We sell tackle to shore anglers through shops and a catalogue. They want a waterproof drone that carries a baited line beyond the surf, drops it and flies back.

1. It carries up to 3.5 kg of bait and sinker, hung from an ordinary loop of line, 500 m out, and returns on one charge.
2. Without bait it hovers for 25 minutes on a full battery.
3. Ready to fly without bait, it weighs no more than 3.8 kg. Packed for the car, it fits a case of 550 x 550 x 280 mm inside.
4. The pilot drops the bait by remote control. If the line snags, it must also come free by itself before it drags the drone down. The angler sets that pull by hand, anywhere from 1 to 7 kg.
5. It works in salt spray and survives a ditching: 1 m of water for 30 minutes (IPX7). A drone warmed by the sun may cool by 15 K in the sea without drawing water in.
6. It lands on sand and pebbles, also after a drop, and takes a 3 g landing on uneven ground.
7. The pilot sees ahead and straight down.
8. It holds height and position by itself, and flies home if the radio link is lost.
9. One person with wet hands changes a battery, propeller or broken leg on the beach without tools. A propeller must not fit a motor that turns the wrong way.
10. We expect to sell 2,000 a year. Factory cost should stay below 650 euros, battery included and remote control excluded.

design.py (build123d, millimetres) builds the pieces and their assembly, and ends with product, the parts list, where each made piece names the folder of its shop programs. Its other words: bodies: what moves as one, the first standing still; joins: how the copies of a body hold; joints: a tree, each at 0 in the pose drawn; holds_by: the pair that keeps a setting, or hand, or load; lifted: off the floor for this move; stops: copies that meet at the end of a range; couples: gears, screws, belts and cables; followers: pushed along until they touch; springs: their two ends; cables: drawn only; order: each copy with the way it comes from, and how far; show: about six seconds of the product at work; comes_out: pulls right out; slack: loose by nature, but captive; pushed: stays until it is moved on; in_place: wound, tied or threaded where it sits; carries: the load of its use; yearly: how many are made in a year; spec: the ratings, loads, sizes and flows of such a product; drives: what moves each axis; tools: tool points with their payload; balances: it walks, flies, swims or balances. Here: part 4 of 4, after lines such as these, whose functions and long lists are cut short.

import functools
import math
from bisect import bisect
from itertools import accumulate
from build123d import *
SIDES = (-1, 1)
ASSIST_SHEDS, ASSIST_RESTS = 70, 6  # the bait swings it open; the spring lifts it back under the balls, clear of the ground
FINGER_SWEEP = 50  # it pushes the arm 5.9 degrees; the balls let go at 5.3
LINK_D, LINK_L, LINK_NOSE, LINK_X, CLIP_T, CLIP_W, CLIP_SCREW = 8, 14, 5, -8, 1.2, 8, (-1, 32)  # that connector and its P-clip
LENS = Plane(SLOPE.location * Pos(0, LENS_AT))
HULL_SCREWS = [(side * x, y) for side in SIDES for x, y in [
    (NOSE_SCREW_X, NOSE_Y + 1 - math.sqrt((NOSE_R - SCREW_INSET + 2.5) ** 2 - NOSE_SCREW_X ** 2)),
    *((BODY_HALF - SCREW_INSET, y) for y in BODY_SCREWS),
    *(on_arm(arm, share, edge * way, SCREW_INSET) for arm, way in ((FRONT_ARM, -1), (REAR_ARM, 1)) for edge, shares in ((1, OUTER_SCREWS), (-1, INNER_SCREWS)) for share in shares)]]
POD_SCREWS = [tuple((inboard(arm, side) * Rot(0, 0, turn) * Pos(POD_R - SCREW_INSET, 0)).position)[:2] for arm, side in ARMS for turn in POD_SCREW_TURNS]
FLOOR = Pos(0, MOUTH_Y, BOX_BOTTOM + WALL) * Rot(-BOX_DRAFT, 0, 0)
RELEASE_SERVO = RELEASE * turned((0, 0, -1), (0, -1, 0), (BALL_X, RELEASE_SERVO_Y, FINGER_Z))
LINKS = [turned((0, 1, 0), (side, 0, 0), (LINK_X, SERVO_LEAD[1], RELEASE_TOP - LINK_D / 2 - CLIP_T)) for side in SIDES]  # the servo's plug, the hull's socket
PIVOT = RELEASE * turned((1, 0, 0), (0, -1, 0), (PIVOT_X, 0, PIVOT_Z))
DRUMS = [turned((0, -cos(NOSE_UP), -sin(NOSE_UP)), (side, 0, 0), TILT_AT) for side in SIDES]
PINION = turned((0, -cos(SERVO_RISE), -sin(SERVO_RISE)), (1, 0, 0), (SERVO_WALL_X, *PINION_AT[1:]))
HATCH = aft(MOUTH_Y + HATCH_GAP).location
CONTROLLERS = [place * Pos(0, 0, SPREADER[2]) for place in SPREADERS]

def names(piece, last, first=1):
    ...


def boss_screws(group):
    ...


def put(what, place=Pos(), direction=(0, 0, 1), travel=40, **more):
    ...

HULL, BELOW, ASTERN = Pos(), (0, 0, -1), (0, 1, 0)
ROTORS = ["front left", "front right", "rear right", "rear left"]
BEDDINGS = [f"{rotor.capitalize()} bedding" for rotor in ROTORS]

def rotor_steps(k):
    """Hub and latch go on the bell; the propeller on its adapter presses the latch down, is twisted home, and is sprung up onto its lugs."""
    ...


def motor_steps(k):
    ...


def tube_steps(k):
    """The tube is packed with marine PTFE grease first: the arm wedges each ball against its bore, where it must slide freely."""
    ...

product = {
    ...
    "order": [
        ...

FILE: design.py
        {"group": "gimbal", "steps": [
            {"put": ["Gimbal bracket-1"]}, put("Gimbal bearing-1", DRUMS[0]), put("Gimbal bearing-2", DRUMS[1]),
            {"group": "drum", "steps": [{"put": ["Camera-1"]}, put("Camera drum-1", DRUMS[1]), put("Drum lid-1", DRUMS[0])]},
            put("@drum", HULL, (0, -1, 0)), put("Pivot screw-1", DRUMS[0]), put("Pivot screw-2", DRUMS[1]),
            put(["Camera servo-1", "Camera servo output-1"], PINION, travel=50), put(names("Servo screw", 2), PINION), put("Pinion-1", PINION), put("Horn screw-1", PINION)]},
        put("@gimbal", travel=70), put(boss_screws("gimbal")),
        {"put": [f"{name}-1" for name in BEDDINGS], "in_place": "poured"}, put(names("Heat spreader", 4)), put(names("Speed controller", 4)), put(names("Light board", 4)), put(boss_screws("flight lights")),
        {"group": "bladder", "steps": [{"put": ["Bladder spigot-1"]}, put("Sponge-1", travel=70), put("Sponge-2"), put("Bladder-1", travel=90), {"put": ["Cable tie-1"], "in_place": "tied"}]},
        put("@bladder", travel=70),
        {"group": "box", "steps": [
            {"put": ["Battery box-1"]}, {"put": ["Tail seal-1"], "in_place": "opened"},  # stretched over the box
            put(names("Insert", 6, 5), HULL, ASTERN), put(names("Battery pad", 2), HULL, ASTERN, 200),
            put("Breather-1"), put("Radio pad-1"), put("Radio-1"), put("Tray-1"), put(boss_screws("tray")), put("Damper-1"), put("Autopilot-1"),
            put("Power board-1"), put(boss_screws("board")), {"put": ["Potting-1"], "in_place": "poured"}]},
        put("@box", travel=90), put(boss_screws("box"), travel=70), *(put(f"Controller plug-{n}", place, travel=15) for n, place in enumerate(CONTROLLERS, 1)),
        {"group": "top", "steps": [
            {"put": ["Upper shell-1"]}, put("Status lens-1", LENS.location), put(names("Lead grommet", 4)), put(["Power button-1", "Power button cap-1"]), put("Power button nut-1", HULL, BELOW, 85),
            put("Navigation module-1", HULL, BELOW, 60), put(boss_screws("navigation"), HULL, BELOW, 60), put("Light board-5", HULL, BELOW, 65), put(boss_screws("status light"), HULL, BELOW, 65),
            *(step for k in range(4) for step in motor_steps(k)), {"put": names("Lead potting", 4), "in_place": "poured"},
            put("Hull cord-1", HULL, BELOW), {"put": names("Seam sealant", 2), "in_place": "poured"}]},
        put("@top", travel=90), put(names("Hull screw", len(HULL_SCREWS)) + names("Pod screw", len(POD_SCREWS)), HULL, BELOW, 60),
        {"group": "release", "steps": [
            {"put": ["Release base-1"]}, put("Assisting arm-1", HULL, BELOW), put("Return spring-1", PIVOT, BELOW, 20), put("Pivot pin-1", PIVOT, BELOW, 25), *tube_steps(0), *tube_steps(1),
            {"group": "release drive", "steps": [{"put": ["Release servo-1", "Release servo output-1"]}, put("Finger-1", RELEASE_SERVO), put("Horn screw-2", RELEASE_SERVO)]},
            put("@release drive"), put("Servo housing-1"), put(names("Housing screw", 2))]},
        put("@release", HULL, BELOW, 45), put(boss_screws("release"), HULL, BELOW), put("Servo plug-1", LINKS[0], travel=LINK_NOSE + 2),
        put(["Front leg-1", *names("Rear leg", 2)], HULL, BELOW), put(names("Foot", 3), HULL, BELOW),
        put("Hatch gasket-1", HATCH),
        {"group": "pack", "steps": [{"put": ["Battery-1"]}, put(names("Top pad", 2)), *(put(f"Side pad-{n}", HULL, (side, 0, 0)) for n, side in enumerate(SIDES, 1))]}, put("@pack", FLOOR, ASTERN, 200),
        {"group": "connector", "steps": [{"put": ["Battery socket-1"]}, put("Battery plug-1", HULL, BELOW, 15)]}, put("@connector", HULL, ASTERN),
        {"group": "hatch", "steps": [{"put": ["Hatch-1"]}, put(names("Battery pad", 4, 3), HATCH, BELOW)]},
        put("@hatch", HATCH, travel=50), put(names("Thumb screw", 2), HATCH),
        *(step for k in range(4) for step in rotor_steps(k)),
    ],
    "show": [
        {"move": {f"{rotor} rotor": 1080 for rotor in ROTORS}, "seconds": 1.5, "steady": True},
        {"move": {**{f"{rotor} rotor": 2520 for rotor in ROTORS}, "camera tilt": 90}, "seconds": 2, "steady": True},
        {"move": {**{f"{rotor} rotor": 2880 for rotor in ROTORS}, "release": FINGER_SWEEP}, "seconds": 0.5, "steady": True},
        {"move": {**{f"{rotor} rotor": 3240 for rotor in ROTORS}, "assisting arm": ASSIST_SHEDS}, "seconds": 0.5, "steady": True},
        {"move": {**{f"{rotor} rotor": 3600 for rotor in ROTORS}, "release": 0, "assisting arm": ASSIST_RESTS}, "seconds": 0.5, "steady": True},
        {"move": {**{f"{rotor} rotor": 4320 for rotor in ROTORS}, "camera tilt": 0}, "seconds": 1, "steady": True},
    ],
    # The wheels set what the springs alone hold on the arm, from about 1 to 8 kg; as drawn 58 N, and wet friction adds about a third.
    "carries": [{"on": ["Assisting arm-1"], "newtons": 55}],  # the rated bait at full thrust, 1.6 g
    "spec": {"grams": 3100, "volts": 22.8, "watts": 360, "run_hours": 0.42,
             "loads": [{"on": "Motor base-1", "newtons": 26, "way": [0, 0, 1]}, {"on": "Foot-1", "newtons": 60, "way": [0, 0, 1]}]},  # full thrust, and a landing at 3 g
}
